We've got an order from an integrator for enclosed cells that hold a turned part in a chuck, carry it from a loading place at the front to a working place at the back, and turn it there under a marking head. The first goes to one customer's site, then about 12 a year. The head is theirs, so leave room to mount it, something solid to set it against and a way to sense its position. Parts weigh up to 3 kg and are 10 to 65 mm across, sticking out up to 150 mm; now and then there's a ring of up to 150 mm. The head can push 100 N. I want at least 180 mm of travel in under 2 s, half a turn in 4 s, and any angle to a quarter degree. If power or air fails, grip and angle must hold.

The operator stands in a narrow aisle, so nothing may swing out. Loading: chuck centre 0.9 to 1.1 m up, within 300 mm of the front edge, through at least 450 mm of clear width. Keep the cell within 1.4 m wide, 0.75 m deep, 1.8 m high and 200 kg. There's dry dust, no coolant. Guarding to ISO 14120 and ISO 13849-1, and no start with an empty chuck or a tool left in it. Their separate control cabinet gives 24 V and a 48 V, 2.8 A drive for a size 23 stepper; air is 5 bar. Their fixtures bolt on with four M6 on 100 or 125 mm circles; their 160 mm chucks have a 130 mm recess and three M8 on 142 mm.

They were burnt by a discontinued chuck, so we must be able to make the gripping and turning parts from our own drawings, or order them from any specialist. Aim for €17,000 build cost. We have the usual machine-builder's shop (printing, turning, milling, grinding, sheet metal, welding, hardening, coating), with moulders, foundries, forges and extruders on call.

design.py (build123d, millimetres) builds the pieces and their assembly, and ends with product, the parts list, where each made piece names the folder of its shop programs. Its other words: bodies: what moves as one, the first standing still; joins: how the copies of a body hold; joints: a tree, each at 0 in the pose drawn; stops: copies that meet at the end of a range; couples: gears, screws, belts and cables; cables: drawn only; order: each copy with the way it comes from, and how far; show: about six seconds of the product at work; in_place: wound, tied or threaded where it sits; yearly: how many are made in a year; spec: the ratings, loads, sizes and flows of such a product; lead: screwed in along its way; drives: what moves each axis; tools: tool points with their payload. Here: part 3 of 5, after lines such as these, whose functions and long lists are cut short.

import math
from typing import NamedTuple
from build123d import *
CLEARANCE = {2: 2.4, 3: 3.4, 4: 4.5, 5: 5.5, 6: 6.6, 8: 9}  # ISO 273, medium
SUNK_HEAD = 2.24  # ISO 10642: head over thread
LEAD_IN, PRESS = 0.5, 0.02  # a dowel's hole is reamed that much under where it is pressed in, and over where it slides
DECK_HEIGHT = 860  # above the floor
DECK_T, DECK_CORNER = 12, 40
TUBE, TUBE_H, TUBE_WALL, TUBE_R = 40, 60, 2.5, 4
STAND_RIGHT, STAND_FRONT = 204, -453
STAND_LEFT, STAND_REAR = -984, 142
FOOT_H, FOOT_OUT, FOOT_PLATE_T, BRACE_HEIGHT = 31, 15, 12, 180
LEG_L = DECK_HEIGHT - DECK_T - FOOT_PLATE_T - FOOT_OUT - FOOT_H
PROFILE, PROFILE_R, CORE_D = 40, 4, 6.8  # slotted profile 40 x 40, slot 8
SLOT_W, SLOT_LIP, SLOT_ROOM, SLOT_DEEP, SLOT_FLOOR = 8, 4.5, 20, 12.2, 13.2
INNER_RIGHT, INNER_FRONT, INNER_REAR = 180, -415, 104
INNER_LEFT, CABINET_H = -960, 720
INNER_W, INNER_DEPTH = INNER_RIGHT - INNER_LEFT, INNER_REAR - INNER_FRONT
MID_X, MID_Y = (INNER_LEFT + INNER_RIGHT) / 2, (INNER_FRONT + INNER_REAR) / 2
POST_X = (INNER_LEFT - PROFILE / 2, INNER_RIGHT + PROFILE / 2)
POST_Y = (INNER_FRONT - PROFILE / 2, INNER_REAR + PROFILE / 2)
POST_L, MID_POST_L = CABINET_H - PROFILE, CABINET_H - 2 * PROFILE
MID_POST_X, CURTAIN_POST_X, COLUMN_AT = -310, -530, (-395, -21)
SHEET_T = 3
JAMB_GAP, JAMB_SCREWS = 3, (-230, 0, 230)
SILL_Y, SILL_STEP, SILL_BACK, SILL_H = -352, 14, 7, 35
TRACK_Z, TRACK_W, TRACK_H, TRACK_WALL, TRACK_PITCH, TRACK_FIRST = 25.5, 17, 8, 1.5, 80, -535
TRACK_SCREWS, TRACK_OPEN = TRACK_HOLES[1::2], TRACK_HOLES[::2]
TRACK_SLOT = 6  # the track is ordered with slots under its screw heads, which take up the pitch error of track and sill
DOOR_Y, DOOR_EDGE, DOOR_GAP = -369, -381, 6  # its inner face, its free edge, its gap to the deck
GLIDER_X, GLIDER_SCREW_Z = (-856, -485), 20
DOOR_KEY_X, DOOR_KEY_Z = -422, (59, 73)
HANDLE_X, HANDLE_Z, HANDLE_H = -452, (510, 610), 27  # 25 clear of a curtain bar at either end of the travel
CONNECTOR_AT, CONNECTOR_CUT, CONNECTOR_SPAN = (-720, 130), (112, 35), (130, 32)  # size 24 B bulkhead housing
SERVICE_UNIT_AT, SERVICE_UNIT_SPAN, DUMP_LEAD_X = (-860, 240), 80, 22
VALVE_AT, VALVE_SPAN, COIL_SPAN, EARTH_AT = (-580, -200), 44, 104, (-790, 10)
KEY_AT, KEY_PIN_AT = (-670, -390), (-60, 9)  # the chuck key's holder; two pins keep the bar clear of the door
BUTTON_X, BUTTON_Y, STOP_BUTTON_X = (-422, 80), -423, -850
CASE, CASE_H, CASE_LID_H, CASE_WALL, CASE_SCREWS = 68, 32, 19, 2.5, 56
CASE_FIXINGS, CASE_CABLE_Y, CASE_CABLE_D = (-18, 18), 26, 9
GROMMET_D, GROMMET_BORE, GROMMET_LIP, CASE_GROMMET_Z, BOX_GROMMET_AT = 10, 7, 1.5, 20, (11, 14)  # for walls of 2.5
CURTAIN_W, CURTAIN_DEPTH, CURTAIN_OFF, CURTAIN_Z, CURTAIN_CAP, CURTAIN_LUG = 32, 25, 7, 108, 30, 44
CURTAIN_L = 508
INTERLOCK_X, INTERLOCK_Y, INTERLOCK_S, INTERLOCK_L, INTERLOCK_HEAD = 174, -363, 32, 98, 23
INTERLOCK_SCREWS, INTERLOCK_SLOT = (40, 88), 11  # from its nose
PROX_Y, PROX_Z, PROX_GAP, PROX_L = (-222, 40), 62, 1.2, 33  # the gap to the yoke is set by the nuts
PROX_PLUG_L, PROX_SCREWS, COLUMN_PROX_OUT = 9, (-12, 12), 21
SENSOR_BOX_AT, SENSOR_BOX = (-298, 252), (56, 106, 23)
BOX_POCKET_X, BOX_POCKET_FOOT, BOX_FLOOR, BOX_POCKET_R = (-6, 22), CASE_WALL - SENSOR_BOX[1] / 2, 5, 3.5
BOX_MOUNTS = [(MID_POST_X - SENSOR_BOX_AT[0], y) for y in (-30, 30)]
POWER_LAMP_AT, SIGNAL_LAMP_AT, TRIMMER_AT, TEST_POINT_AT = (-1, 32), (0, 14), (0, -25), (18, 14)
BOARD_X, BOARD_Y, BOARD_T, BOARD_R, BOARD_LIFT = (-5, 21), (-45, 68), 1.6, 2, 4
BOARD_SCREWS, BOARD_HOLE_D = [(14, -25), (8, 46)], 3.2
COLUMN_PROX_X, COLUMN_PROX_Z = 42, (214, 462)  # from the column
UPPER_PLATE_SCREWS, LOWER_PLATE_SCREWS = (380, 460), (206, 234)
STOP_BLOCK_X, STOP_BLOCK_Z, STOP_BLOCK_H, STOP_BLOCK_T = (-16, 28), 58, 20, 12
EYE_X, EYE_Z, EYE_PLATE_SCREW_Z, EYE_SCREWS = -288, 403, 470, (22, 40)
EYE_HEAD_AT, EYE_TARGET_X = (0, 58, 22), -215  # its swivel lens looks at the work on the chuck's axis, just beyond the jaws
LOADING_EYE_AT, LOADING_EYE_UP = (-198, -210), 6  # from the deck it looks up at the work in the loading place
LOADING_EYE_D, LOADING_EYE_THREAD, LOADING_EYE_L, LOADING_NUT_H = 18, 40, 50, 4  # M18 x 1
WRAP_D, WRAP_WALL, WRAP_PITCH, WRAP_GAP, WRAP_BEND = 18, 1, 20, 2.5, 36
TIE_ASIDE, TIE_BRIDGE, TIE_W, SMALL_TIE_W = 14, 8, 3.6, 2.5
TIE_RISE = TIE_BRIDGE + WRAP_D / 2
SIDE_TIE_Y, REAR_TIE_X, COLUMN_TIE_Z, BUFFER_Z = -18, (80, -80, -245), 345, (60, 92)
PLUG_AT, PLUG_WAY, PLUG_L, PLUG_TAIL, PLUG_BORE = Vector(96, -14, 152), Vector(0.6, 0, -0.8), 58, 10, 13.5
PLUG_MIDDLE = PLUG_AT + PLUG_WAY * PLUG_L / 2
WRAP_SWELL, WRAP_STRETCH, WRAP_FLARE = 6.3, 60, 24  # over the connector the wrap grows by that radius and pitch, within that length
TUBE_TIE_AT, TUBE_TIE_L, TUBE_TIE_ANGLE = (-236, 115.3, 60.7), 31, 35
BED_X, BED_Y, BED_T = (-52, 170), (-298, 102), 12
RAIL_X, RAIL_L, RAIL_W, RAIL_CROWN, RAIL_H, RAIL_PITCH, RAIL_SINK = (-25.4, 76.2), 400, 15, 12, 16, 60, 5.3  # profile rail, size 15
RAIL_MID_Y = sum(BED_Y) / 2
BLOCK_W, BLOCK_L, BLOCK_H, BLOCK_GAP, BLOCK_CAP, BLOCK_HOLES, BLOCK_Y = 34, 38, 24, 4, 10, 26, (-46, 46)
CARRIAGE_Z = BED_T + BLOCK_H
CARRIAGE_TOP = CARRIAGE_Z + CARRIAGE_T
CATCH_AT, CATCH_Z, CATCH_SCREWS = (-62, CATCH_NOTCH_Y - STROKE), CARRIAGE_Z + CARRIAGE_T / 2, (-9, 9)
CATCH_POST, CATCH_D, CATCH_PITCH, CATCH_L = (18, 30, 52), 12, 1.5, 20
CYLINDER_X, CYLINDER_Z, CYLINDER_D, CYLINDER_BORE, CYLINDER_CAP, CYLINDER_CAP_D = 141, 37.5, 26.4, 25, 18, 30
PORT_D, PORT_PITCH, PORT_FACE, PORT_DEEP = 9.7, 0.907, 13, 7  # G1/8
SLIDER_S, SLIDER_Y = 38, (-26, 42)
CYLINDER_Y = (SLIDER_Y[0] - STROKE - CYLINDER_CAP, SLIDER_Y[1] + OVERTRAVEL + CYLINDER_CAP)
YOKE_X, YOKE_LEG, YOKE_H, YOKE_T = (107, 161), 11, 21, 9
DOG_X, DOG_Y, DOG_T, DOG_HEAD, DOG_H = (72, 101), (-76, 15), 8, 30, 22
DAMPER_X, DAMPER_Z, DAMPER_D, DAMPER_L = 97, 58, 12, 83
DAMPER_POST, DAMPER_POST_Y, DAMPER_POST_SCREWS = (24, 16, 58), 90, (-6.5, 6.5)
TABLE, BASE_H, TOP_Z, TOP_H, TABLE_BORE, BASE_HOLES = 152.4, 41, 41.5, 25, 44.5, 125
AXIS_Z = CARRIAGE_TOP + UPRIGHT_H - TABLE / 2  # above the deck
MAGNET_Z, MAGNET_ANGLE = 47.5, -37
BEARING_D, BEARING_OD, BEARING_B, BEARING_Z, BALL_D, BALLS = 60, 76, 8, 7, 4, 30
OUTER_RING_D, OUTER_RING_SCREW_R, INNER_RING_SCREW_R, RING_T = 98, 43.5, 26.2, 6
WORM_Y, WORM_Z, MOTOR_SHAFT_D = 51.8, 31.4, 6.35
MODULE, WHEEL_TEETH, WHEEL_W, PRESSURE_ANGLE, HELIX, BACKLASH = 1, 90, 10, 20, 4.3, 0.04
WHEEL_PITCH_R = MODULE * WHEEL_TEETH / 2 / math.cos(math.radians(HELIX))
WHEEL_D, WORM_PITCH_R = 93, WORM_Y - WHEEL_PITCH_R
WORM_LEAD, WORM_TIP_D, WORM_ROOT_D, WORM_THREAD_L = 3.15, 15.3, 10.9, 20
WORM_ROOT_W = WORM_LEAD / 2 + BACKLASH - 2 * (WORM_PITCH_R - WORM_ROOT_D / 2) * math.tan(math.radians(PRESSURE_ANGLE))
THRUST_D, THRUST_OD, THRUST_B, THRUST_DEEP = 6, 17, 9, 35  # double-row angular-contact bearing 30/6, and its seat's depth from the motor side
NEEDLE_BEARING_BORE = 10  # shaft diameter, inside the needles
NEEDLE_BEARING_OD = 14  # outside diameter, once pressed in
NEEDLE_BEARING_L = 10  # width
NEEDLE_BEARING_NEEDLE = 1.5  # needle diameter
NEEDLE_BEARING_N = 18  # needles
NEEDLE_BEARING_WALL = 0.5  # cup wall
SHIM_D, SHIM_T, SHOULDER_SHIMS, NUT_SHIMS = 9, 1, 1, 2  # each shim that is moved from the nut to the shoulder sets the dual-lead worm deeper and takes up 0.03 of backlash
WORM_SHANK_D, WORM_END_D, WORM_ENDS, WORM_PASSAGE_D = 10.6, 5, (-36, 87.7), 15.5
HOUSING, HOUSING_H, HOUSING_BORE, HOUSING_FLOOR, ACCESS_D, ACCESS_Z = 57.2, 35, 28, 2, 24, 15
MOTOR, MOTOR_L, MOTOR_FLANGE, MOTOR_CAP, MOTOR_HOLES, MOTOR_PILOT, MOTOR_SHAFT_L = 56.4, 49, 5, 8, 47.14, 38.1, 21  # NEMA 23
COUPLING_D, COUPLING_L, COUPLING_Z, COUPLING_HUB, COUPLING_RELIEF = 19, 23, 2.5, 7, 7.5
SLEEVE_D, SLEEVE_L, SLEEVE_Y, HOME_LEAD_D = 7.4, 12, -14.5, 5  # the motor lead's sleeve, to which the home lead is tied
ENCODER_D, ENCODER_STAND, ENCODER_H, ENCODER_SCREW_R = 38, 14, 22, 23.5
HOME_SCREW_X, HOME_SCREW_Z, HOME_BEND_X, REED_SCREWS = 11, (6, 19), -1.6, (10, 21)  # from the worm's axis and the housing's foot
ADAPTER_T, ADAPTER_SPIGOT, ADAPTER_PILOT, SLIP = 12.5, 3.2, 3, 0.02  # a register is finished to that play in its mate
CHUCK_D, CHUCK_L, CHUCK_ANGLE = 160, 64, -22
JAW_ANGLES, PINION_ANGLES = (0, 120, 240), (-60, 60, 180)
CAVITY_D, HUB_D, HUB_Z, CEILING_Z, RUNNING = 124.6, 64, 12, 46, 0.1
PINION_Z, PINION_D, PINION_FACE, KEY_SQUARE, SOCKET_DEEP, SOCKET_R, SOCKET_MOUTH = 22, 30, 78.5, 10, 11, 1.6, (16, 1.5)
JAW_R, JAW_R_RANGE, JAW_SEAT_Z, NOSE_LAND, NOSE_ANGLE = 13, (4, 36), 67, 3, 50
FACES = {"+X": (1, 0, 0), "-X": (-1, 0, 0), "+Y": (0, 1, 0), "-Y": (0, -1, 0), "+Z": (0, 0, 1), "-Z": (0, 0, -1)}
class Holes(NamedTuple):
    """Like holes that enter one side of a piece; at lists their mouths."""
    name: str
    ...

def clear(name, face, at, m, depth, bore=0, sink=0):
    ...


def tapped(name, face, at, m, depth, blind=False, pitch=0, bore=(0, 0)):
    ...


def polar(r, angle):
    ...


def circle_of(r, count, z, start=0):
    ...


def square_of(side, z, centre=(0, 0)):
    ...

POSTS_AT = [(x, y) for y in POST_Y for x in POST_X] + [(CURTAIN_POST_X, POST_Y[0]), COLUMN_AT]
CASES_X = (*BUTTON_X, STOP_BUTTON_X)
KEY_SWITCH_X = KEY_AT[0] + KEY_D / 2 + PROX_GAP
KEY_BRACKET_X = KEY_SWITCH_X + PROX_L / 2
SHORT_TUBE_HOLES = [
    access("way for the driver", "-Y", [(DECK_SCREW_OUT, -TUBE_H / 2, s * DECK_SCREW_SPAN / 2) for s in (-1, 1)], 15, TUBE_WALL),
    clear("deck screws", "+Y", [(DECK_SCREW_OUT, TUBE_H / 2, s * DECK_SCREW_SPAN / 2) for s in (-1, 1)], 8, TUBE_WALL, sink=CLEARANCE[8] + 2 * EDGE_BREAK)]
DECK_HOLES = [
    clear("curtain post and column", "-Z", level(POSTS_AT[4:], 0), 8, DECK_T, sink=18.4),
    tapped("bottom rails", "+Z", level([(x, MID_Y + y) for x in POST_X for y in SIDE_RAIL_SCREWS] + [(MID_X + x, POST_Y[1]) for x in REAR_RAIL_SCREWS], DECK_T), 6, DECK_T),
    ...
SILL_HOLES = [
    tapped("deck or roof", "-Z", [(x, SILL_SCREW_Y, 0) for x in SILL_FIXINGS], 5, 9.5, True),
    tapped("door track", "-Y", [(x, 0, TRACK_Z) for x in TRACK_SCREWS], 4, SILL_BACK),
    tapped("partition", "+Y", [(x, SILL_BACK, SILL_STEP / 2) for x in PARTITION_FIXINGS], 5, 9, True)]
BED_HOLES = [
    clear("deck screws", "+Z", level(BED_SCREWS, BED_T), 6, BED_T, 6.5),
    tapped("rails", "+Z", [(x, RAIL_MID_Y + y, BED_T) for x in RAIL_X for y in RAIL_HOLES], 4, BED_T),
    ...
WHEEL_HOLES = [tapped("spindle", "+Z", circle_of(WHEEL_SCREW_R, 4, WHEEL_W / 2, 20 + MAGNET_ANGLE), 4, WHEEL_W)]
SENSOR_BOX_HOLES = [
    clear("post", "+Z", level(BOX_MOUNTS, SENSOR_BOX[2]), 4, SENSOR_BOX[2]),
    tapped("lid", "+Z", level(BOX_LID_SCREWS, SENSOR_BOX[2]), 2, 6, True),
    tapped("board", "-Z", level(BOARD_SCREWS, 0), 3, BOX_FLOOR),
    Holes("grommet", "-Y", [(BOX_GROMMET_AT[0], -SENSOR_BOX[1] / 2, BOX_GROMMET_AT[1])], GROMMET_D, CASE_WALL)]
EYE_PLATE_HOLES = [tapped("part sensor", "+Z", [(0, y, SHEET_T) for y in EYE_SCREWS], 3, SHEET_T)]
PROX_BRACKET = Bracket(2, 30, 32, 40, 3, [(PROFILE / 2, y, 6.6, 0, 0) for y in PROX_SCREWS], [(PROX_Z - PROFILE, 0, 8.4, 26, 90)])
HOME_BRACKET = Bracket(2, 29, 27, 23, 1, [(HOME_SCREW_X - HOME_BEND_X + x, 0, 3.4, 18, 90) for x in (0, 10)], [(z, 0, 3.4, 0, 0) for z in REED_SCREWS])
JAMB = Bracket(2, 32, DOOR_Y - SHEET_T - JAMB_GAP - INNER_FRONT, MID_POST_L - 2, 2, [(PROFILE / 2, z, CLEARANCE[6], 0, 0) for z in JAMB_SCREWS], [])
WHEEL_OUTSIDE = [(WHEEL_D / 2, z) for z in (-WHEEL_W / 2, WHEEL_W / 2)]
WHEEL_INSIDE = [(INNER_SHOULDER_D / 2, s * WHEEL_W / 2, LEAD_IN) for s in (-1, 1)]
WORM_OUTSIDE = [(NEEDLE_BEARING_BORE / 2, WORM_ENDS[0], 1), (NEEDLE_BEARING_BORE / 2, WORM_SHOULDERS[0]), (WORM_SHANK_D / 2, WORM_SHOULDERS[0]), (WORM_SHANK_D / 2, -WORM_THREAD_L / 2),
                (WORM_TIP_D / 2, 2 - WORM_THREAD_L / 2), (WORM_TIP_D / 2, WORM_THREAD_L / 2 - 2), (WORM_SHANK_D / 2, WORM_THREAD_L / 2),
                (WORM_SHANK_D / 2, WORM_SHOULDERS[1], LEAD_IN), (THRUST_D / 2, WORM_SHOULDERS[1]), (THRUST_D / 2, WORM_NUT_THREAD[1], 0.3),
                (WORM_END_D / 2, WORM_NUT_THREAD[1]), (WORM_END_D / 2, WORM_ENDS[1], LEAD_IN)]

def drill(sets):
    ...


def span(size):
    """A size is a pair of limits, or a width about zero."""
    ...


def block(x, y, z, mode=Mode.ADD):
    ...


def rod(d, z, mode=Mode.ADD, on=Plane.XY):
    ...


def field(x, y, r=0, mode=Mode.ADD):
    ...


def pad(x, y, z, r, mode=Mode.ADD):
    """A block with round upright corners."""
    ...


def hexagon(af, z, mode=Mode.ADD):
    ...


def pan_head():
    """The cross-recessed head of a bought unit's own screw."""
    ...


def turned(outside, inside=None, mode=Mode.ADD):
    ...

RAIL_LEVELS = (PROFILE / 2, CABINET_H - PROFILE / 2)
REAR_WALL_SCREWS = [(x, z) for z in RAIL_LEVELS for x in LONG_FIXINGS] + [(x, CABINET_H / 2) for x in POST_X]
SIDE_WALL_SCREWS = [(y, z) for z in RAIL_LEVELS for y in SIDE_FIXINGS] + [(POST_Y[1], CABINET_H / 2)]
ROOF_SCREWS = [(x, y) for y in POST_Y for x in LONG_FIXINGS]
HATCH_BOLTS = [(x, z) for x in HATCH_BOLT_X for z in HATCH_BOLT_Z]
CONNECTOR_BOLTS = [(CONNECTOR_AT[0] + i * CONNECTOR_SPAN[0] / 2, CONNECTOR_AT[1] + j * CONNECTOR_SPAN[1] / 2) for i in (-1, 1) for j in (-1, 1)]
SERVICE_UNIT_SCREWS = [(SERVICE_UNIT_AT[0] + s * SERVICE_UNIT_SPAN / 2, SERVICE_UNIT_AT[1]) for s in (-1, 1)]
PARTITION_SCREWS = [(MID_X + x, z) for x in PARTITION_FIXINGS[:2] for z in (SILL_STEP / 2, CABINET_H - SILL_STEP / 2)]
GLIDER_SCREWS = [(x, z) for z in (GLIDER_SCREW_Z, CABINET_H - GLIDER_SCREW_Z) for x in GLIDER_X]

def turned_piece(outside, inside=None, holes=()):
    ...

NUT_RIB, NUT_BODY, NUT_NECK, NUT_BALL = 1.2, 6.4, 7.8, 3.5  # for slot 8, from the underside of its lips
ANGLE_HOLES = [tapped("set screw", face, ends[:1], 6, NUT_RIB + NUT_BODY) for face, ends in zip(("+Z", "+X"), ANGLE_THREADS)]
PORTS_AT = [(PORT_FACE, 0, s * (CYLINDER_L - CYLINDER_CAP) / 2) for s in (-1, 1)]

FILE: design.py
def make_worm():  # one start, right-handed, in one with its shaft; the thread is thinnest toward the needle bearing, the end that goes in first
    root, out = WORM_ROOT_D / 2, WORM_TIP_D / 2 + 0.3
    mouth = WORM_ROOT_W / 2 + (out - root) * math.tan(math.radians(PRESSURE_ANGLE))
    with BuildPart() as groove:  # both flanks are drawn at the mean of their two leads
        with BuildLine() as turn:
            Helix(WORM_LEAD, WORM_LEAD, root)
        with BuildSketch(Plane.XZ):
            Polygon((root, -WORM_ROOT_W / 2), (out, -mouth), (out, mouth), (root, WORM_ROOT_W / 2), align=None)
        sweep(path=turn.line, is_frenet=True)
    with BuildPart() as worm:
        add(turned_piece(WORM_OUTSIDE), rotation=(0, 0, 45))
        for k in range(-4, 4):
            with Locations((0, 0, k * WORM_LEAD)):
                add(groove.part, mode=Mode.SUBTRACT)
    return worm.part


def wheel_flank(z, side):
    """Root, middle and top of the flank that the worm's thread generates, z from the wheel's middle plane."""
    lean, rise = math.tan(math.radians(PRESSURE_ANGLE)), WORM_LEAD / math.tau
    root, top = math.sqrt((WORM_PITCH_R + 1.25 * MODULE) ** 2 - z ** 2), WORM_Y - WHEEL_D / 2
    points = []
    for reach in (root, (root + top) / 2, top):
        r = math.hypot(reach, z)
        thread = side * (WORM_LEAD / 4 - (r - WORM_PITCH_R) * lean) - rise * math.atan2(z, reach)
        contact = (reach - WORM_PITCH_R) / (side * lean * reach / r - rise * z / r ** 2)
        points.append(Vector(contact, WORM_Y - reach).rotate(Axis.Z, math.degrees((contact - thread) / WHEEL_PITCH_R)))
    return points


def make_worm_wheel():  # throated, so that the worm bears along lines
    with BuildPart() as space:
        for z in ((WHEEL_W + 0.4) * k / 6 for k in range(-3, 4)):
            left, right = wheel_flank(z, -1), wheel_flank(z, 1)
            with BuildSketch(Plane.XY.offset(z)):
                with BuildLine():
                    ThreePointArc(*right)
                    Line(right[2], left[2])
                    ThreePointArc(*left[::-1])
                    Line(left[0], right[0])
                make_face()
        loft()
    with BuildPart() as wheel:
        turned(WHEEL_OUTSIDE, WHEEL_INSIDE)
        Torus(WORM_Y, WORM_PITCH_R - MODULE, mode=Mode.SUBTRACT)
        drill(WHEEL_HOLES)
        with PolarLocations(0, WHEEL_TEETH):
            add(space.part, mode=Mode.SUBTRACT)
    return wheel.part


def make_worm_bearing_outer_ring():  # with its balls and seals
    seal, rim = SHIM_D / 2 + RUNNING / 2, THRUST_OD / 2 - 1.5
    return turned_piece([(THRUST_OD / 2, z, 0.2) for z in (0, THRUST_B)], [(rim, 0), (rim, 0.4), (seal, 0.4), (seal, THRUST_B - 0.4), (rim, THRUST_B - 0.4), (rim, THRUST_B)])


def make_worm_bearing_inner_ring():
    return turned_piece([(SHIM_D / 2, z) for z in (0, THRUST_B)], [(THRUST_D / 2, z, 0.3) for z in (0, THRUST_B)])

def make_needle_bearing_cup():
    with BuildPart() as cup:
        Cylinder(NEEDLE_BEARING_OD / 2, NEEDLE_BEARING_L)
        fillet(cup.edges().filter_by(GeomType.CIRCLE), 0.8 * NEEDLE_BEARING_WALL)  # drawn and rolled over
        Cylinder(NEEDLE_BEARING_OD / 2 - NEEDLE_BEARING_WALL, NEEDLE_BEARING_L - 2 * NEEDLE_BEARING_WALL, mode=Mode.SUBTRACT)
        Cylinder(NEEDLE_BEARING_BORE / 2 + 0.2 * NEEDLE_BEARING_NEEDLE, NEEDLE_BEARING_L, mode=Mode.SUBTRACT)  # the lips keep the cage in
    return Pos(0, 0, NEEDLE_BEARING_L / 2) * cup.part


def make_needle_bearing_needles():
    middle, room = (NEEDLE_BEARING_BORE + NEEDLE_BEARING_NEEDLE) / 2, NEEDLE_BEARING_L - 2 * NEEDLE_BEARING_WALL
    with BuildPart() as needles:
        Cylinder(middle + 0.25 * NEEDLE_BEARING_NEEDLE, room - 0.2)  # the cage
        Cylinder(middle - 0.2 * NEEDLE_BEARING_NEEDLE, room, mode=Mode.SUBTRACT)
        with PolarLocations(middle, NEEDLE_BEARING_N):
            Cylinder(NEEDLE_BEARING_NEEDLE / 2 - 0.01, room - 0.4 * NEEDLE_BEARING_NEEDLE - 0.6)
    return Pos(0, 0, NEEDLE_BEARING_L / 2) * needles.part


def make_coupling():
    with BuildPart() as coupling:
        hubs = (COUPLING_HUB, COUPLING_L - COUPLING_HUB)  # between them the bore is relieved, and the beams clear both shafts
        turned([(COUPLING_D / 2, z, 0.4) for z in (0, COUPLING_L)],
               [(WORM_END_D / 2, 0, 0.3), (WORM_END_D / 2, hubs[0]), *[(COUPLING_RELIEF / 2, z) for z in hubs], (MOTOR_SHAFT_D / 2, hubs[1]), (MOTOR_SHAFT_D / 2, COUPLING_L, 0.3)])
        for k in range(4):  # the flexing beams
            with Locations(Rot(0, 0, 180 * k)):
                block((-2, COUPLING_D), COUPLING_D + 1, (8.3 + 2 * k, 8.8 + 2 * k), Mode.SUBTRACT)
        for z in (3.5, COUPLING_L - 3.5):  # slit and screw of each clamp
            block(0.6, (0, COUPLING_D), (z - 3.5, z + 3.5), Mode.SUBTRACT)
            rod(4.5, (3, COUPLING_D), Mode.SUBTRACT, Plane((0, 6, z), z_dir=FACES["-X"]))
    return coupling.part


def motor_section(z):
    with BuildSketch(Plane.XY.offset(z)) as section:
        Rectangle(MOTOR, MOTOR)
        with GridLocations(MOTOR, MOTOR, 2, 2):
            RectangleRounded(19, 19, 4.8, mode=Mode.SUBTRACT)
    return section.sketch


def make_motor_stator():
    with BuildPart() as stator:
        pad(MOTOR, MOTOR, (0, MOTOR_FLANGE), 4)
        extrude(motor_section(0), MOTOR_L - MOTOR_CAP)
        rod(MOTOR_PILOT, (-1.6, 0))
        rod(36, (8, MOTOR_L), Mode.SUBTRACT)
        Hole((MOTOR_SHAFT_D + RUNNING) / 2)
        drill([Holes("flange", "+Z", square_of(MOTOR_HOLES, MOTOR_FLANGE), 5.2, MOTOR_FLANGE)])
    return stator.part


ENCODER_SCREWS = circle_of(ENCODER_SCREW_R, 2, MOTOR_L, 90)


def make_motor_end_cap():
    with BuildPart() as cap:
        extrude(motor_section(MOTOR_L - MOTOR_CAP), MOTOR_CAP)
        chamfer(cap.edges().group_by(Axis.Z)[-1], 0.6)
        rod(SLEEVE_D, (0, MOTOR / 2 + SLEEVE_L), on=Plane((0, SLEEVE_Y, MOTOR_L - MOTOR_CAP / 2), z_dir=FACES["+X"]))
        with Locations((0, 0, MOTOR_L)):
            with GridLocations(30, 48, 2, 2):
                pan_head()
        Hole((MOTOR_SHAFT_D + RUNNING) / 2)
        drill([tapped("encoder", "+Z", ENCODER_SCREWS, 3, 6)])
    return cap.part


def make_motor_rotor():
    r = MOTOR_SHAFT_D / 2
    return turned_piece([(r, -MOTOR_SHAFT_L, 0.4), (r, 8.2), (17.8, 8.2), (17.8, 40.8), (r, 40.8), (r, MOTOR_L + 20, 0.4)])


ENCODER_HUB_R, ENCODER_HUB_Z = 6.2, 7
ENCODER_RIB, ENCODER_RIB_Z = (26, 9, 6.5), ENCODER_STAND + ENCODER_H + 1.25  # reach, width and height of the rib in which the lead is tied


def make_encoder_body():
    with BuildPart() as body:
        turned([(7.5, 0), (7.5, 4), (12.5, ENCODER_STAND - 3), (12.5, ENCODER_STAND), (ENCODER_D / 2 - 0.5, ENCODER_STAND), (ENCODER_D / 2 - 0.5, ENCODER_STAND + ENCODER_H)])
        pad(14, 2 * ENCODER_SCREW_R + 8, (0, 1), 3)
        Hole(ENCODER_HUB_R + 0.3)
        rod(32, (18, ENCODER_STAND + ENCODER_H), Mode.SUBTRACT)
        drill([clear("motor", "+Z", circle_of(ENCODER_SCREW_R, 2, 1, 90), 3, 1), clear("hub screw", "+Y", [(0, ENCODER_D / 2, ENCODER_HUB_Z)], 3, ENCODER_D / 2)])
    return body.part


def make_encoder_cover():  # top, foot ring, and the rib that carries the lead
    top = ENCODER_STAND + ENCODER_H
    with BuildPart() as cover:
        turned([(ENCODER_D / 2 + 0.3, ENCODER_STAND), (ENCODER_D / 2 + 0.3, top + 1.5, 0.6)])
        block((-ENCODER_D, 11), 2 * ENCODER_D, (ENCODER_STAND + 3, top - 1), Mode.SUBTRACT)
        pad((4, ENCODER_RIB[0]), ENCODER_RIB[1], [ENCODER_RIB_Z + z for z in span(ENCODER_RIB[2])], 1)
        rod(ENCODER_D - 1, (0, top), Mode.SUBTRACT)
    return cover.part


def make_encoder_disc():
    r = ENCODER_HUB_R
    return turned_piece([(r, 3), (r, 18.2), (15, 18.2), (15, 19), (r, 19), (r, 21)], [(MOTOR_SHAFT_D / 2, z, 0.3) for z in (3, 21)],
                        [tapped("hub screw", "+Y", [(0, r, ENCODER_HUB_Z)], 3, r)])


REED_T = 13


def make_reed_switch():
    with BuildPart() as switch:
        pad((-REED_T, 0), HOME_BRACKET.width, (REED_SCREWS[0] - 5, REED_SCREWS[1] + 5), 1)
        drill([clear("bracket", "-X", [(-REED_T, 0, z) for z in REED_SCREWS], 3, REED_T, 3.2)])
    return switch.part


def make_harness_plug():
    with BuildPart() as plug:
        turned([(10, 0, 1), (10, 10), (8.5, 10), (8.5, 14), (11, 17), (11, 22), (9, 22), (9, 32, LEAD_IN)])
        pad(27, 8, (2, 9), 2)  # cable clamp
        block((0, 10.4), 2, (22, 31))  # key
        rod(PLUG_BORE, (0, PLUG_TAIL), Mode.SUBTRACT)
    return plug.part


def make_harness_socket():
    with BuildPart() as socket:
        turned([(13, 22), (13, 36), (11, 36), (11, 41), (8.5, 44), (8.5, 48), (10, 48), (10, PLUG_L, 1)])
        with PolarLocations(13, 8):
            block(2, 2.5, (23, 35))
        pad(27, 8, (PLUG_L - 9, PLUG_L - 2), 2)  # cable clamp
        rod(18 + RUNNING, (22, 32.5), Mode.SUBTRACT)
        block((0, 10.5), 2 + RUNNING, (22, 32), Mode.SUBTRACT)
        rod(PLUG_BORE, (PLUG_L - PLUG_TAIL, PLUG_L), Mode.SUBTRACT)
    return socket.part


# ================================================================ bought guards and sensors
def make_door_track():
    with BuildPart() as track:
        with BuildSketch(Plane.YZ):
            with Locations((0, TRACK_Z)):
                field((-TRACK_H, 0), TRACK_W, 0.5)
                field((1.3 - TRACK_H, -TRACK_WALL), TRACK_W - 2 * TRACK_WALL, mode=Mode.SUBTRACT)
                field((-TRACK_H, -TRACK_WALL), 11.5, mode=Mode.SUBTRACT)
        extrude(amount=INNER_W / 2 - 1, both=True)
        with BuildSketch(Plane.XZ):
            with Locations(*[(x, TRACK_Z) for x in TRACK_SCREWS]):
                SlotOverall(TRACK_SLOT, CLEARANCE[4])
        extrude(amount=TRACK_WALL, mode=Mode.SUBTRACT)
        drill([clear("spare", "-Y", [(x, -TRACK_WALL, TRACK_Z) for x in TRACK_OPEN], 4, TRACK_WALL)])
    return track.part


GLIDER_FACE = DOOR_Y - SILL_Y


def make_door_glider():
    with BuildPart() as glider:
        block(30, (GLIDER_FACE, -TRACK_H - RUNNING), (SILL_STEP + 1, SILL_H - 1))
        with Locations((0, 0, TRACK_Z)):
            block(30, (-TRACK_H - 1, -4), 11)
            block(30, (1.4 - TRACK_H, -4), TRACK_W - 2 * TRACK_WALL - 2 * RUNNING)
        drill([tapped("door", "-Y", [(0, GLIDER_FACE, GLIDER_SCREW_Z)], 4, 8.2)])
    return glider.part


def make_door_handle():
    reach = (HANDLE_Z[1] - HANDLE_Z[0]) / 2
    with BuildPart() as handle:
        with BuildLine(Plane.YZ) as bow:
            FilletPolyline((-reach, 0), (-reach, HANDLE_H), (reach, HANDLE_H), (reach, 0), radius=13)
        with BuildSketch():
            with Locations((0, -reach)):
                Circle(5)
        sweep(path=bow.line)
        drill([tapped("door", "-Z", [(0, s * reach, 0) for s in (-1, 1)], 6, 12)])
    return handle.part


def make_interlock_body():
    with BuildPart() as body:
        pad((0, INTERLOCK_S), (INTERLOCK_HEAD, INTERLOCK_L), (0, INTERLOCK_S - 2), 1)
        pad((0.5, INTERLOCK_S - 0.5), (INTERLOCK_HEAD + 22, INTERLOCK_L - 0.5), (0, INTERLOCK_S + 1), 2)
        with Locations((INTERLOCK_S / 2, INTERLOCK_HEAD + 27, INTERLOCK_S + 1)):
            pan_head()
        drill([clear("rail", "+Z", [(POST_X[1] - INTERLOCK_X, y, INTERLOCK_S + 1) for y in INTERLOCK_SCREWS], 4, INTERLOCK_S + 1, 7.5)])
    return body.part


def make_interlock_head():
    with BuildPart() as head:
        pad((0, INTERLOCK_S), (0, INTERLOCK_HEAD), (0, INTERLOCK_S - 1), 1.5)
        with Locations((0, INTERLOCK_SLOT, 16)):
            block((0, 24), 4, 20, Mode.SUBTRACT)
            block((0, 1.5), 12, 25, Mode.SUBTRACT)
        with Locations(*[(x, 0, z) for x in (4, INTERLOCK_S - 4) for z in (4, INTERLOCK_S - 5)]):
            rod(5, (0, 1.2), on=Plane.XZ)
    return head.part


def make_interlock_key():
    tongue, z = INTERLOCK_Y + INTERLOCK_SLOT - DOOR_Y, (PROFILE + 8, PROFILE + 24)
    with BuildPart() as key:
        block((-8, 11), (0, 2), (z[0], DOOR_KEY_Z[1] + 7))
        block((9, 11), (0, tongue + 1), z)
        block((9, 42), (tongue - 1, tongue + 1), z)
        block((35, 42), (0, 30), (z[0] + 4, z[1] - 4), Mode.SUBTRACT)
        drill([clear("door", "-Y", [(0, 0, h) for h in DOOR_KEY_Z], 4, 2)])
    return key.part


CURTAIN_X = (CURTAIN_OFF, CURTAIN_OFF + CURTAIN_W)
CURTAIN_LAMP = ((CURTAIN_X[1] - 9, CURTAIN_X[1]), CURTAIN_DEPTH, (-16, -10))


def make_curtain_bar():
    with BuildPart() as bar:
        pad((CURTAIN_X[0], CURTAIN_X[1] - 2), CURTAIN_DEPTH, (0, CURTAIN_L), 1)
    return bar.part


def make_curtain_window():
    with BuildPart() as window:
        pad((CURTAIN_X[1] - 2, CURTAIN_X[1]), CURTAIN_DEPTH, (0, CURTAIN_L), 0.6)
    return window.part


def make_curtain_cap():  # with its end bracket
    with BuildPart() as cap:
        pad(CURTAIN_X, CURTAIN_DEPTH, (-CURTAIN_CAP, 0), 2)
        block(*CURTAIN_LAMP, Mode.SUBTRACT)
        block((0, 20), CURTAIN_DEPTH - 4, (-CURTAIN_CAP - SHEET_T, -CURTAIN_CAP))
        block((0, SHEET_T), CURTAIN_DEPTH - 4, (-CURTAIN_LUG, -CURTAIN_CAP))
        with Locations((0, 0, -CURTAIN_LUG)):
            rod(CURTAIN_DEPTH - 4, (0, SHEET_T), on=Plane.YZ)
            rod(CLEARANCE[6], (0, SHEET_T), Mode.SUBTRACT, Plane.YZ)
    return cap.part


def make_curtain_lamp():
    with BuildPart() as lamp:
        pad(*CURTAIN_LAMP, 2)
    return lamp.part


def make_curtain_clear_lamp():  # only the receiver has it, above its amber lamp
    z = (-7, -2)
    with BuildPart() as lamp:
        pad((CURTAIN_LAMP[0][0], CURTAIN_X[1] + 0.8), CURTAIN_DEPTH + 1.6, z, 2.8)
        pad(CURTAIN_X, CURTAIN_DEPTH, z, 2, Mode.SUBTRACT)
    return lamp.part


def case_shell(height, room):
    pad(CASE, CASE, (0, height), 4)
    with BuildSketch(Plane.XY.offset(room[0])) as inside:
        Rectangle(CASE - 2 * CASE_WALL, CASE - 2 * CASE_WALL)
        with GridLocations(CASE, CASE, 2, 2):
            RectangleRounded(23, 23, 5, mode=Mode.SUBTRACT)
    extrude(inside.sketch, room[1] - room[0], mode=Mode.SUBTRACT)


def make_button_box():
    with BuildPart() as box:
        case_shell(CASE_H, (CASE_WALL, CASE_H))
        for face in ("-Y", "+Y"):  # knock-outs
            with BuildSketch(Plane((0, 0, CASE_H / 2), z_dir=FACES[face]).offset(CASE / 2)):
                Circle(10.5)
                Circle(9.9, mode=Mode.SUBTRACT)
            extrude(amount=-0.6, mode=Mode.SUBTRACT)
        drill([tapped("lid", "+Z", square_of(CASE_SCREWS, CASE_H), 4, 12), clear("deck", "-Z", [(x, 0, 0) for x in CASE_FIXINGS], 4, CASE_WALL),
               Holes("floor", "-Z", [(0, s * CASE_CABLE_Y, 0) for s in (-1, 1)], CASE_CABLE_D, CASE_WALL), Holes("side", "+X", [(CASE / 2, 0, CASE_GROMMET_Z)], GROMMET_D, CASE_WALL)])
    return box.part


def make_button_box_lid():
    with BuildPart() as lid:
        case_shell(CASE_LID_H, (0, CASE_LID_H - CASE_WALL))
        fillet(lid.edges().group_by(Axis.Z)[-1], 1.2)
        Hole(15.25)
        drill([clear("box", "+Z", square_of(CASE_SCREWS, CASE_LID_H), 4, CASE_LID_H, 4.2)])
    return lid.part


def make_touch_button():
    with BuildPart() as button:
        with BuildSketch(Plane.YZ):
            with BuildLine():
                Polyline((-19.5, 28), (-20.5, 0), (20.5, 0), (19.5, 28))
                ThreePointArc((19.5, 28), (0, 37), (-19.5, 28))
            make_face()
            fillet(vertices().group_by(Axis.Y)[-1], 8)
        extrude(amount=28.5, both=True)
        fillet([e for e in button.edges() if abs(e.center().X) > 1 and e.center().Z > 1], 3)
        with BuildSketch(Plane.XZ):  # the finger's trough
            field(29, (20, 60), 9)
        extrude(amount=30, both=True, mode=Mode.SUBTRACT)
        with BuildSketch():  # the base is set back under the cover
            field(60, 44)
            field(55.4, 39, 3, Mode.SUBTRACT)
        extrude(amount=7, mode=Mode.SUBTRACT)
        rod(41, (0, 7))
        rod(30, (-16, 0))
    return button.part


def make_emergency_stop():
    return turned_piece([(12, -26), (12, -16), (15, -16), (15, 0), (18, 0), (18, 10), (12, 10), (12, 20), (20, 22), (20, 32, 4)])


def make_proximity_switch():
    return turned_piece([(4, 0, 0.4), (4, PROX_L)])


def make_proximity_plug():
    with BuildPart() as plug:
        turned([(3.3, PROX_L), (3.3, PROX_L + PROX_PLUG_L, 1)])
    return plug.part


def make_light_pipe():
    return turned_piece([(2.04, -14, 0.3), (2.04, 0), (2.5, 0), (2.5, 0.8, 0.4)])


def make_loading_sensor():
    return turned_piece([(LOADING_EYE_D / 2, 0, 0.4), (LOADING_EYE_D / 2, LOADING_EYE_THREAD), (6.5, LOADING_EYE_THREAD), (6.5, LOADING_EYE_L, 1)])


def make_part_sensor():
    with BuildPart() as sensor:
        pad(18, (16, EYE_HEAD_AT[1] + 8), (0, 12), 2)
        aim = Vector(EYE_TARGET_X - EYE_X, AXIS_Z - EYE_Z, INNER_REAR - SHEET_T) - Vector(EYE_HEAD_AT)
        with Locations(EYE_HEAD_AT):
            rod(8, (-11, 0))
            Sphere(7)
        rod(9, (0, 12), on=Plane(EYE_HEAD_AT, z_dir=aim))
        rod(7, (11, 12), Mode.SUBTRACT, Plane(EYE_HEAD_AT, z_dir=aim))
        with BuildSketch():
            with Locations((0, 14)):
                SlotOverall(28, 12, 90)
        extrude(amount=12)
        drill([clear("plate", "+Z", [(0, y, 12) for y in EYE_SCREWS], 3, 12, 3)])
    return sensor.part


def make_base_connector():
    with BuildPart() as connector:
        pad(CONNECTOR_SPAN[0] + 12, CONNECTOR_SPAN[1] + 12, (-4, 0), 4)
        pad(CONNECTOR_CUT[0] + 4, CONNECTOR_CUT[1] + 6, (-28, 0), 4)
        pad(CONNECTOR_CUT[0] - 2, CONNECTOR_CUT[1] - 2, (0, 16), 2)
        pad(*CONNECTOR_CUT, (-28, -12), 2, Mode.SUBTRACT)
        with GridLocations(*CONNECTOR_SPAN, 2, 2):
            Hole(CLEARANCE[4] / 2)
    return connector.part


def make_cable_gland():  # M12 x 1.5
    with BuildPart() as gland:
        turned([(6, -8, 0.6), (6, 5.5), (8.35, 5.5), (8.35, 16), (6, 22)])
        hexagon(15, (0, 3.5))
        Hole(3.25)
    return gland.part


def make_grommet(blind=False):
    seat, lip, ends = GROMMET_D / 2, GROMMET_D / 2 + GROMMET_LIP, (-CASE_WALL - GROMMET_LIP, GROMMET_LIP)
    return turned_piece([(lip - 0.5, ends[0], 1), (lip - 0.5, -CASE_WALL), (seat, -CASE_WALL), (seat, 0), (lip, 0), (lip, ends[1], 1)], None if blind else [(GROMMET_BORE / 2, z, 0.4) for z in ends])


EARTH_RING_T, EARTH_BARREL_D, EARTH_BARREL = 0.8, 4, (6.5, 11.5)


def make_earth_terminal():  # on a patch of the deck that is masked from the powder
    with BuildPart() as terminal:
        rod(9.5, (0, EARTH_RING_T))
        block((0, EARTH_BARREL[0] + 0.5), 3.4, (0, EARTH_RING_T))
        with Locations((0, 0, EARTH_BARREL_D / 2 + 0.1)):
            rod(EARTH_BARREL_D, EARTH_BARREL, on=Plane.YZ)
            rod(2.6, EARTH_BARREL, Mode.SUBTRACT, Plane.YZ)
        Hole(2.65)
    return terminal.part


def make_tie_mount():
    with BuildPart() as mount:
        pad(16, (-8, TIE_ASIDE + 6), (0, SHEET_T), 2)
        with Locations((0, TIE_ASIDE)):
            block(10, TIE_BRIDGE, (0, TIE_BRIDGE))
            block(TIE_W + 0.4, TIE_BRIDGE, (SHEET_T, SHEET_T + WRAP_WALL), Mode.SUBTRACT)
        Hole(CLEARANCE[6] / 2)
    return mount.part


def make_cable_tie():
    with BuildPart() as tie:
        with BuildSketch(Plane.YZ.shift_origin((0, TIE_ASIDE, TIE_RISE))):
            for out, mode in ((WRAP_WALL, Mode.ADD), (0, Mode.SUBTRACT)):
                side = [(TIE_BRIDGE / 2 + 0.2 + out, SHEET_T + WRAP_WALL - out - TIE_RISE), polar(WRAP_D / 2 + out - 0.1, -20)]
                Circle(WRAP_D / 2 + out, mode=mode)
                Polygon(*side, *[(-y, z) for y, z in side[::-1]], align=None, mode=mode)
        extrude(amount=TIE_W / 2, both=True)
        with Locations((0, TIE_ASIDE, TIE_RISE + WRAP_D / 2)):
            block(6, 5, (0.3, 4.5))
    return tie.part


def make_small_tie(length, width, radius):
    """Drawn tight round a bundle of that section."""
    with BuildPart() as tie:
        pad(length + 2 * WRAP_WALL, width + 2 * WRAP_WALL, span(SMALL_TIE_W), radius + WRAP_WALL)
        block(4, (width / 2, width / 2 + 3.8), SMALL_TIE_W + 1.5)
        pad(length, width, span(2 * SMALL_TIE_W), radius, Mode.SUBTRACT)
    return tie.part


def rounded(corners, radius):
    """Points and headings along a run of straights whose corners are bent to that radius, or less where the straights are short."""
    corners = [Vector(c) for c in corners]
    legs = [b - a for a, b in zip(corners, corners[1:])]
    room = [leg.length * (0.9 if k in (0, len(legs) - 1) else 0.49) for k, leg in enumerate(legs)]
    points = [(corners[0], legs[0].normalized())]
    for k, corner in enumerate(corners[1:-1]):
        before, after = legs[k].normalized(), legs[k + 1].normalized()
        if (angle := before.get_angle(after)) > 1:
            back = min(radius * math.tan(math.radians(angle / 2)), *room[k:k + 2])
            points += [(corner - before * back, before), (corner + after * back, after)]
    return points + [(corners[-1], legs[-1].normalized())]


def make_spiral_wrap(corners, end_side="+Y", steps=10):
    """A strip wound along that run, in so many steps a turn."""
    points, width = rounded(corners, WRAP_BEND), WRAP_PITCH - WRAP_GAP
    with BuildLine() as run:
        for k, ((a, heading), (b, _)) in enumerate(zip(points, points[1:])):
            TangentArc(a, b, tangent=heading) if k % 2 else Line(a, b)
    path, outward, sections, wound = run.wire(), Vector(FACES[end_side]), [], width / 2
    while wound <= path.length - width / 2:
        share = 1 - wound / path.length
        centre, along = path @ share, path % share
        flare = min(max((PLUG_L - (centre - PLUG_MIDDLE).length) / WRAP_FLARE, 0), 1)
        outward = (outward - along * outward.dot(along)).rotate(Axis((0, 0, 0), along), -360 / steps)
        sections.append((Plane(centre, x_dir=along, z_dir=along.cross(outward)), WRAP_D / 2 + flare * WRAP_SWELL))
        wound += (WRAP_PITCH + flare * WRAP_STRETCH) / steps
    with BuildPart() as wrap:
        for plane, r in sections:
            with BuildSketch(plane):
                field(width, (r - WRAP_WALL, r))
        loft()
    return wrap.part


def make_buffer():
    return turned_piece([(3, -11, 0.5), (3, 0), (10, 0), (10, 9), (6, 9), (6, 16, 1)])


# ================================================================ where the copies stand
def on(x, y, z, face="+Z", along=None):
    """A place z above the deck, its own z toward face and its own x toward along."""
    return Plane((x, y, DECK_HEIGHT + z), x_dir=FACES[along or ("+Y" if "X" in face else "+X")], z_dir=FACES[face]).location


def seats(holes, *frames, lift=0):
    """Where the screws of those holes bear, lifted by what they clamp."""
    size = next((m for m, d in CLEARANCE.items() if d == holes.d), 0)
    drop = (holes.sink - SUNK_HEAD * size) / 2 if holes.sink and size else holes.bore[1]
    return [frame * Plane(p, z_dir=FACES[holes.face]).offset(lift - drop).location for frame in frames for p in holes.at]


def raised(places, by, turn=0):
    return [at * Pos(0, 0, by) * Rot(turn, 0, 0) for at in places]


def way(frame, face="+Z"):
    return [round(v, 6) for v in (frame * Pos(*FACES[face])).position - frame.position]


LEG_X, LEG_Y = (STAND_LEFT + TUBE / 2, STAND_RIGHT - TUBE / 2), (STAND_FRONT + TUBE / 2, STAND_REAR - TUBE / 2)
TUBE_LEVELS = (-DECK_T - TUBE_H / 2, BRACE_HEIGHT - DECK_HEIGHT)
REAR_Y, WALL_X = INNER_REAR + PROFILE, (INNER_LEFT - PROFILE, INNER_RIGHT + PROFILE)
COLUMN_FRONT, COLUMN_SIDE = COLUMN_AT[1] - PROFILE / 2, COLUMN_AT[0] + PROFILE / 2

feet = [Pos(x, y, FOOT_H + FOOT_OUT) for y in LEG_Y for x in LEG_X]
short_tubes = [on(x, MID_Y, z, *turn) for z in TUBE_LEVELS for x, turn in zip(LEG_X, (("+Y", "-X"), ("-Y", "+X")))]
deck, bed, carriage, carriage_top = on(0, 0, -DECK_T), on(0, 0, 0), on(0, 0, CARRIAGE_Z), on(0, 0, CARRIAGE_TOP)
sills = [on(MID_X, SILL_Y, 0), on(MID_X, SILL_Y, CABINET_H, "-Z", "-X")]
cubes = [on(x, y, RAIL_LEVELS[1], "+Z", along) for (x, y), along in zip(POSTS_AT, ("-Y", "+X", "-X", "+Y"))]
rear_wall, door = on(0, REAR_Y + SHEET_T, 0, "-Y"), on(0, DOOR_Y, 0, "-Y")
partition = on(0, SILL_Y + SILL_BACK + SHEET_T, 0, "-Y")
column_face = on(COLUMN_AT[0], COLUMN_FRONT, 0, "-Y")
sensor_box, eye = on(SENSOR_BOX_AT[0], INNER_REAR, SENSOR_BOX_AT[1], "-Y"), on(EYE_X, INNER_REAR, EYE_Z, "-Y")
loading_eye = on(*LOADING_EYE_AT, LOADING_EYE_UP, "-Z")
cases = [on(x, BUTTON_Y, 0, "+Z", "+X" if x > 0 else "-X") for x in CASES_X]
case_sides = [at * Plane((CASE / 2, 0, CASE_GROMMET_Z), z_dir=FACES["+X"]).location for at in cases]
curtains = [on(CURTAIN_POST_X + PROFILE / 2, POST_Y[0], CURTAIN_Z), on(INNER_RIGHT, POST_Y[0], CURTAIN_Z, "+Z", "-X")]
curtain_caps = curtains + raised(curtains, CURTAIN_L, 180)
interlock = on(INTERLOCK_X, INTERLOCK_Y, PROFILE)
switches = ([on(YOKE_X[1] + PROX_GAP, y, PROX_Z, "+X") for y in PROX_Y] + [on(KEY_SWITCH_X, KEY_AT[1], PROFILE - PROX_Z - DECK_T, "+X")]
            + [on(COLUMN_AT[0] + COLUMN_PROX_X, COLUMN_FRONT - COLUMN_PROX_OUT, z, "+Y") for z in COLUMN_PROX_Z])
brackets = [on(INNER_RIGHT, y, PROFILE) for y in PROX_Y] + [on(KEY_BRACKET_X, KEY_AT[1], -DECK_T, "-Z")]  # the third switch sees the key in its holder
bracket_heels = [at * Plane((0, 0, PROX_Z - PROFILE), x_dir=FACES["+Y"], z_dir=FACES["+X"]).location for at in brackets]
rails = [on(x, RAIL_MID_Y, BED_T) for x in RAIL_X]
blocks = [on(x, y, BED_T) for x in RAIL_X for y in BLOCK_Y]
cylinder, slider = (on(CYLINDER_X, sum(y) / 2, CYLINDER_Z, "+Y", "+Z") for y in (CYLINDER_Y, SLIDER_Y))
throttles = [on(CYLINDER_X, sum(CYLINDER_Y) / 2 + z, CYLINDER_Z + PORT_FACE) * Rot(0, 0, a) for (_, _, z), a in zip(PORTS_AT, (200, 170))]
table = on(0, 0, AXIS_Z, "-X", "+Z")
spindle = table * Rot(0, 0, MAGNET_ANGLE)
table_top = spindle * Pos(0, 0, TOP_Z)
outer_ring, inner_ring = (at * Pos(0, 0, BEARING_Z - RING_T) for at in (table, spindle))
worm = on(-WORM_Z, WORM_Y, AXIS_Z, "+Z", "+Y")
housing = on(-WORM_Z, WORM_Y, AXIS_Z + TABLE / 2)
motor = housing * Pos(0, 0, HOUSING_H)
encoder = motor * Pos(0, 0, MOTOR_L)
home = housing * Pos(HOME_BEND_X, -HOUSING / 2, sum(HOME_SCREW_Z) / 2) * Rot(90, 0, 0)
reed_holes = [home * Plane((0, 0, z), z_dir=FACES["+X"]).location for z in REED_SCREWS]
plug = Plane(on(*PLUG_AT).position, x_dir=FACES["+Y"], z_dir=PLUG_WAY).location
motor_tie = motor * Plane((MOTOR / 2 + SLEEVE_L - 3, SLEEVE_Y - HOME_LEAD_D / 2, MOTOR_L - MOTOR_CAP / 2), x_dir=FACES["+Y"], z_dir=FACES["+X"]).location
adapter = table * Pos(0, 0, TOP_Z + TOP_H) * Rot(0, 0, CHUCK_ANGLE)
chuck = adapter * Pos(0, 0, ADAPTER_T)
pinions = [chuck * Plane((0, 0, PINION_Z), x_dir=FACES["+Z"], z_dir=polar(1, a)).location for a in PINION_ANGLES]
jaws = [chuck * Rot(0, 0, a) * Pos(JAW_R, 0, JAW_SEAT_Z) for a in JAW_ANGLES]

# Places on a profile's face, x along its slot.
inner_corners = ([on(x, y, PROFILE, "+Z", along) for y, along in ((INNER_FRONT, "+Y"), (INNER_REAR, "-Y")) for x in POST_X]
                 + [on(x, POST_Y[1], PROFILE, "+Z", along) for x, along in ((INNER_LEFT, "+X"), (INNER_RIGHT, "-X"))])
jamb_slots = [on(POST_X[1], INNER_FRONT, CABINET_H / 2 + z, "+Y", "+Z") for z in JAMB_SCREWS]
wall_slots = ([on(x, REAR_Y, z, "+Y", "+X" if z in RAIL_LEVELS else "+Z") for x, z in REAR_WALL_SCREWS]
              + [on(x, y, z, face, "+Y" if z in RAIL_LEVELS else "+Z") for x, face in zip(WALL_X, ("-X", "+X")) for y, z in SIDE_WALL_SCREWS]
              + [on(x, y, CABINET_H) for x, y in ROOF_SCREWS])
plate_slots = [on(COLUMN_AT[0], COLUMN_FRONT, z, "-Y", "+Z") for z in LOWER_PLATE_SCREWS + UPPER_PLATE_SCREWS] + [on(MID_POST_X, INNER_REAR, EYE_PLATE_SCREW_Z, "-Y", "+Z")]
curtain_slots = [at * Plane((0, 0, -CURTAIN_LUG), x_dir=FACES["+Z"], z_dir=FACES["+X"]).location for at in curtain_caps]
bracket_slots = [on(POST_X[1], y + aside, PROFILE, "+Z", "+Y") for y in PROX_Y for aside in PROX_SCREWS]
tie_slots = ([on(POST_X[1], SIDE_TIE_Y, PROFILE, "+Z", "+Y")] + [on(x, POST_Y[1], PROFILE, "+Z", "-X") for x in REAR_TIE_X]
             + [on(COLUMN_SIDE, COLUMN_AT[1], COLUMN_TIE_Z, "+X", "-Z")])
buffer_slots = [on(COLUMN_SIDE, COLUMN_AT[1], z, "+X", "+Z") for z in BUFFER_Z]
stop_slot = on(COLUMN_AT[0], COLUMN_FRONT, STOP_BLOCK_Z, "-Y", "+Z")
small_slots = ([on(POST_X[1], INTERLOCK_Y + y, PROFILE, "+Z", "+Y") for y in INTERLOCK_SCREWS]
               + [on(MID_POST_X, INNER_REAR, SENSOR_BOX_AT[1] + y, "-Y", "+Z") for _, y in BOX_MOUNTS])

PLACES = {
    "Leg": raised(feet, FOOT_PLATE_T + LEG_L / 2),
    "Long tube": [on(MID_X, y, z, "+X") for z in TUBE_LEVELS for y in LEG_Y],
    "Short tube": short_tubes,
    "Foot plate": feet,
    "Levelling foot": raised(feet, -FOOT_OUT),
    "Foot nut": raised(feet, 0, 180),
    "Deck": [deck],
    "Deck screw": seats(SHORT_TUBE_HOLES[0], *short_tubes[:2], lift=TUBE_WALL - TUBE_H),
    "Front post": raised(cubes[:2], -CABINET_H / 2),
    "Post": [on(x, y, POST_L / 2) for x, y in POSTS_AT[2:5]],
    "Column": [on(*COLUMN_AT, CABINET_H / 2)],
    "Mid post": [on(MID_POST_X, POST_Y[1], CABINET_H / 2)],
    "Side rail": [on(x, MID_Y, z, "+Y", inward) for z in RAIL_LEVELS for x, inward in zip(POST_X, ("+X", "-X"))],
    "Rear rail": [on(MID_X, POST_Y[1], z, "+X", along) for z, along in zip(RAIL_LEVELS, ("-Y", "+Y"))],
    "Front rail": [on(MID_X, POST_Y[0], RAIL_LEVELS[1], "+X")],
    "Round corner cube": cubes[:2],
    "Corner cube": cubes[2:],
    "Cube screw": [at * Plane((0, 0, 0), z_dir=FACES[face]).offset(-14).location for face in ("+X", "-Y", "+Z") for at in cubes],
    "Post screw": seats(DECK_HOLES[0], deck),
    "Column screw": [on(*COLUMN_AT, CABINET_H + SHEET_T)],
    "Post key": seats(DECK_HOLES[12], deck, lift=-11),
    "Corner connector": inner_corners,
    "Corner set screw": [seat for holes in ANGLE_HOLES for seat in seats(holes, *inner_corners, lift=8 + SLOT_LIP - NUT_RIB - SLOT_DEEP)],
    "Cross screw": [on(MID_POST_X, POST_Y[1], SLOT_DEEP, "-Z"), on(MID_POST_X, POST_Y[1], CABINET_H - SLOT_DEEP), on(CURTAIN_POST_X, POST_Y[0], CABINET_H - SLOT_DEEP)],
    "Bottom rail screw": seats(DECK_HOLES[1], deck, lift=PROFILE - SLOT_DEEP),
    "Slot nut": raised([*jamb_slots, *wall_slots, *plate_slots, *curtain_slots, *bracket_slots, *tie_slots, *buffer_slots, stop_slot], -SLOT_LIP),
    "Small slot nut": raised(small_slots, -SLOT_LIP),
    "Sill": sills,
    "Sill screw": seats(DECK_HOLES[2], deck),
    "Header screw": seats(SILL_HOLES[0], sills[1], lift=SHEET_T),
    "Door track": sills,
    "Track screw": seats(SILL_HOLES[1], *sills, lift=TRACK_WALL),

    "Door glider": [Pos(x - MID_X, 0, 0) * at for at in sills for x in GLIDER_X],
    "Door": [door],
    "Glider screw": [door * Pos(x, z, SHEET_T) for x, z in GLIDER_SCREWS],
    "Door handle": [door * Pos(HANDLE_X, sum(HANDLE_Z) / 2, SHEET_T)],
    "Handle screw": [on(HANDLE_X, DOOR_Y, z, "+Y") for z in HANDLE_Z],
    "Interlock key": [on(DOOR_KEY_X, DOOR_Y, 0)],
    "Key screw": [door * Pos(DOOR_KEY_X, z, SHEET_T) for z in DOOR_KEY_Z],
    "Key nut": [on(DOOR_KEY_X, DOOR_Y + 2, z, "+Y") for z in DOOR_KEY_Z],
    "Partition": [partition],
    "Partition screw": [partition * Pos(x, z) * Rot(180, 0, 0) for x, z in PARTITION_SCREWS],
    "Jamb": [on(INNER_RIGHT, INNER_FRONT, CABINET_H / 2, "+Y")],
    "Jamb screw": raised(jamb_slots, JAMB.t),
    "Rear wall": [rear_wall],
    "Side wall": [on(x, 0, 0, "+X") for x in (WALL_X[0] - SHEET_T, WALL_X[1])],
    "Roof": [on(0, 0, CABINET_H)],
    "Wall screw": raised(wall_slots, SHEET_T),
    "Hatch": raised([rear_wall], -SHEET_T),
    "Hatch screw": raised([rear_wall * Pos(*p) for p in HATCH_BOLTS], -SHEET_T, 180),
    "Hatch nut": raised([rear_wall * Pos(*p) for p in HATCH_BOLTS], SHEET_T),
    "Base connector": [rear_wall * Pos(*CONNECTOR_AT)],
    "Connector screw": raised([rear_wall * Pos(*p) for p in CONNECTOR_BOLTS], -4, 180),
    "Connector nut": raised([rear_wall * Pos(*p) for p in CONNECTOR_BOLTS], SHEET_T),
    "Air service unit": [rear_wall * Pos(*SERVICE_UNIT_AT)],
    "Service unit screw": raised([rear_wall * Pos(*p) for p in SERVICE_UNIT_SCREWS], SHEET_T),
    "Solenoid valve": [on(*VALVE_AT, 0)],
    "Valve screw": seats(DECK_HOLES[7], deck, lift=28),
    "Cable gland": seats(DECK_HOLES[8], deck) + seats(DECK_HOLES[9], deck),
    "Earth terminal": [on(*EARTH_AT, 0, "+Z", "+Y")],
    "Earth washer": [on(*EARTH_AT, EARTH_RING_T)],
    "Earth screw": [on(*EARTH_AT, EARTH_RING_T + 1.2)],
    "Button box": cases,
    "Grommet": case_sides[:2] + seats(SENSOR_BOX_HOLES[3], sensor_box),
    "Blind grommet": case_sides[2:],
    "Box screw": seats(DECK_HOLES[6], deck, lift=CASE_WALL),
    "Button box lid": raised(cases, CASE_H),
    "Lid screw": [at * Pos(*p) for at in cases for p in square_of(CASE_SCREWS, CASE_H + CASE_LID_H - 4.2)],
    "Touch button": raised(cases[:2], CASE_H + CASE_LID_H),
    "Emergency stop": raised(cases[2:], CASE_H + CASE_LID_H),
    "Button nut": raised(cases, CASE_H + CASE_LID_H - CASE_WALL, 180),
    "Curtain bar": curtains,
    "Curtain window": curtains,
    "Curtain cap": curtain_caps,
    "Curtain indicator": curtain_caps[1:],
    "Curtain amber lamp": curtain_caps[:1],
    "Curtain clear lamp": curtain_caps[:1],
    "Curtain screw": raised(curtain_slots, SHEET_T),
    "Interlock body": [interlock],
    "Interlock head": [interlock],
    "Interlock screw": raised(small_slots[:2], INTERLOCK_S - 6.5),
    "Switch bracket": brackets,
    "Bracket screw": raised(bracket_slots, PROX_BRACKET.t) + seats(DECK_HOLES[11], deck, lift=PROX_BRACKET.t),
    "Proximity switch": switches,
    "Proximity plug": switches,
    "Switch nut": (raised(bracket_heels, PROX_BRACKET.t) + raised(switches[3:], COLUMN_PROX_OUT)
                   + raised(bracket_heels, 0, 180) + raised(switches[3:], COLUMN_PROX_OUT - SHEET_T, 180)),
    "Upper plate": [column_face],
    "Lower plate": [column_face],
    "Eye plate": [eye],
    "Plate screw": raised(plate_slots, SHEET_T),
    "Part sensor": raised([eye], SHEET_T),
    "Part sensor screw": seats(EYE_PLATE_HOLES[0], eye, lift=9),
    "Loading sensor": [loading_eye],
    "Loading sensor nut": [on(*LOADING_EYE_AT, -DECK_T, "-Z")],
    "Buffer": buffer_slots,
    "Stop block": [column_face * Pos(0, STOP_BLOCK_Z)],
    "Stop block screw": raised([stop_slot], STOP_BLOCK_T),
    "Tie mount": tie_slots,
    "Tie mount screw": raised(tie_slots, SHEET_T),
    "Cable tie": tie_slots,
    "Motor tie": [motor_tie],
    "Encoder tie": [encoder * Plane((ENCODER_RIB[0] - 3, 0, ENCODER_RIB_Z), x_dir=FACES["-Y"], z_dir=FACES["+X"]).location],
    "Tube tie": [on(*TUBE_TIE_AT, "+X") * Rot(0, 0, TUBE_TIE_ANGLE)],
    "Harness wrap": [bed],
    "Trunk wrap": [bed],
    "Column wrap": [bed],
    "Sensor box": [sensor_box],
    "Board spacer": [sensor_box * Pos(*p, BOX_FLOOR) for p in BOARD_SCREWS],
    "Sensor board": raised([sensor_box], BOX_FLOOR + BOARD_LIFT),
    "Board screw": [sensor_box * Pos(*p, BOX_FLOOR + BOARD_LIFT + BOARD_T) for p in BOARD_SCREWS],
    "Sensor box lid": raised([sensor_box], SENSOR_BOX[2]),
    "Light pipe": [sensor_box * Pos(*POWER_LAMP_AT, SENSOR_BOX[2] + SHEET_T)],
    "Sensor lid screw": seats(SENSOR_BOX_HOLES[1], sensor_box, lift=SHEET_T),
    "Sensor box screw": seats(SENSOR_BOX_HOLES[0], sensor_box, lift=SHEET_T),
    "Sub-plate": [bed],
    "Sub-plate screw": seats(BED_HOLES[0], bed),
    "Sub-plate dowel": seats(DECK_HOLES[13], deck, lift=-10),
    "Guide rail": rails,
    "Rail screw": seats(BED_HOLES[1], bed, lift=RAIL_H - RAIL_SINK),
    "Guide block": blocks,
    "Guide end cap": [at * Rot(0, 0, a) for at in blocks for a in (0, 180)],
    "Damper post": [on(DAMPER_X, DAMPER_POST_Y, BED_T)],
    "Damper post screw": seats(BED_HOLES[3], bed),
    "Damper": [on(DAMPER_X, DOG_Y[1], DAMPER_Z, "+Y")],
    "Damper nut": [on(DAMPER_X, DAMPER_POST_Y - DAMPER_POST[1] / 2, DAMPER_Z, "-Y")],
    "Catch post": [on(*CATCH_AT, 0)],
    "Catch post screw": seats(DECK_HOLES[16], deck),
    "Catch plunger": [on(CATCH_AT[0] - CATCH_POST[0] / 2, CATCH_AT[1], CATCH_Z, "-X")],
    "Cylinder tube": [cylinder],
    "Cylinder slider": [slider],
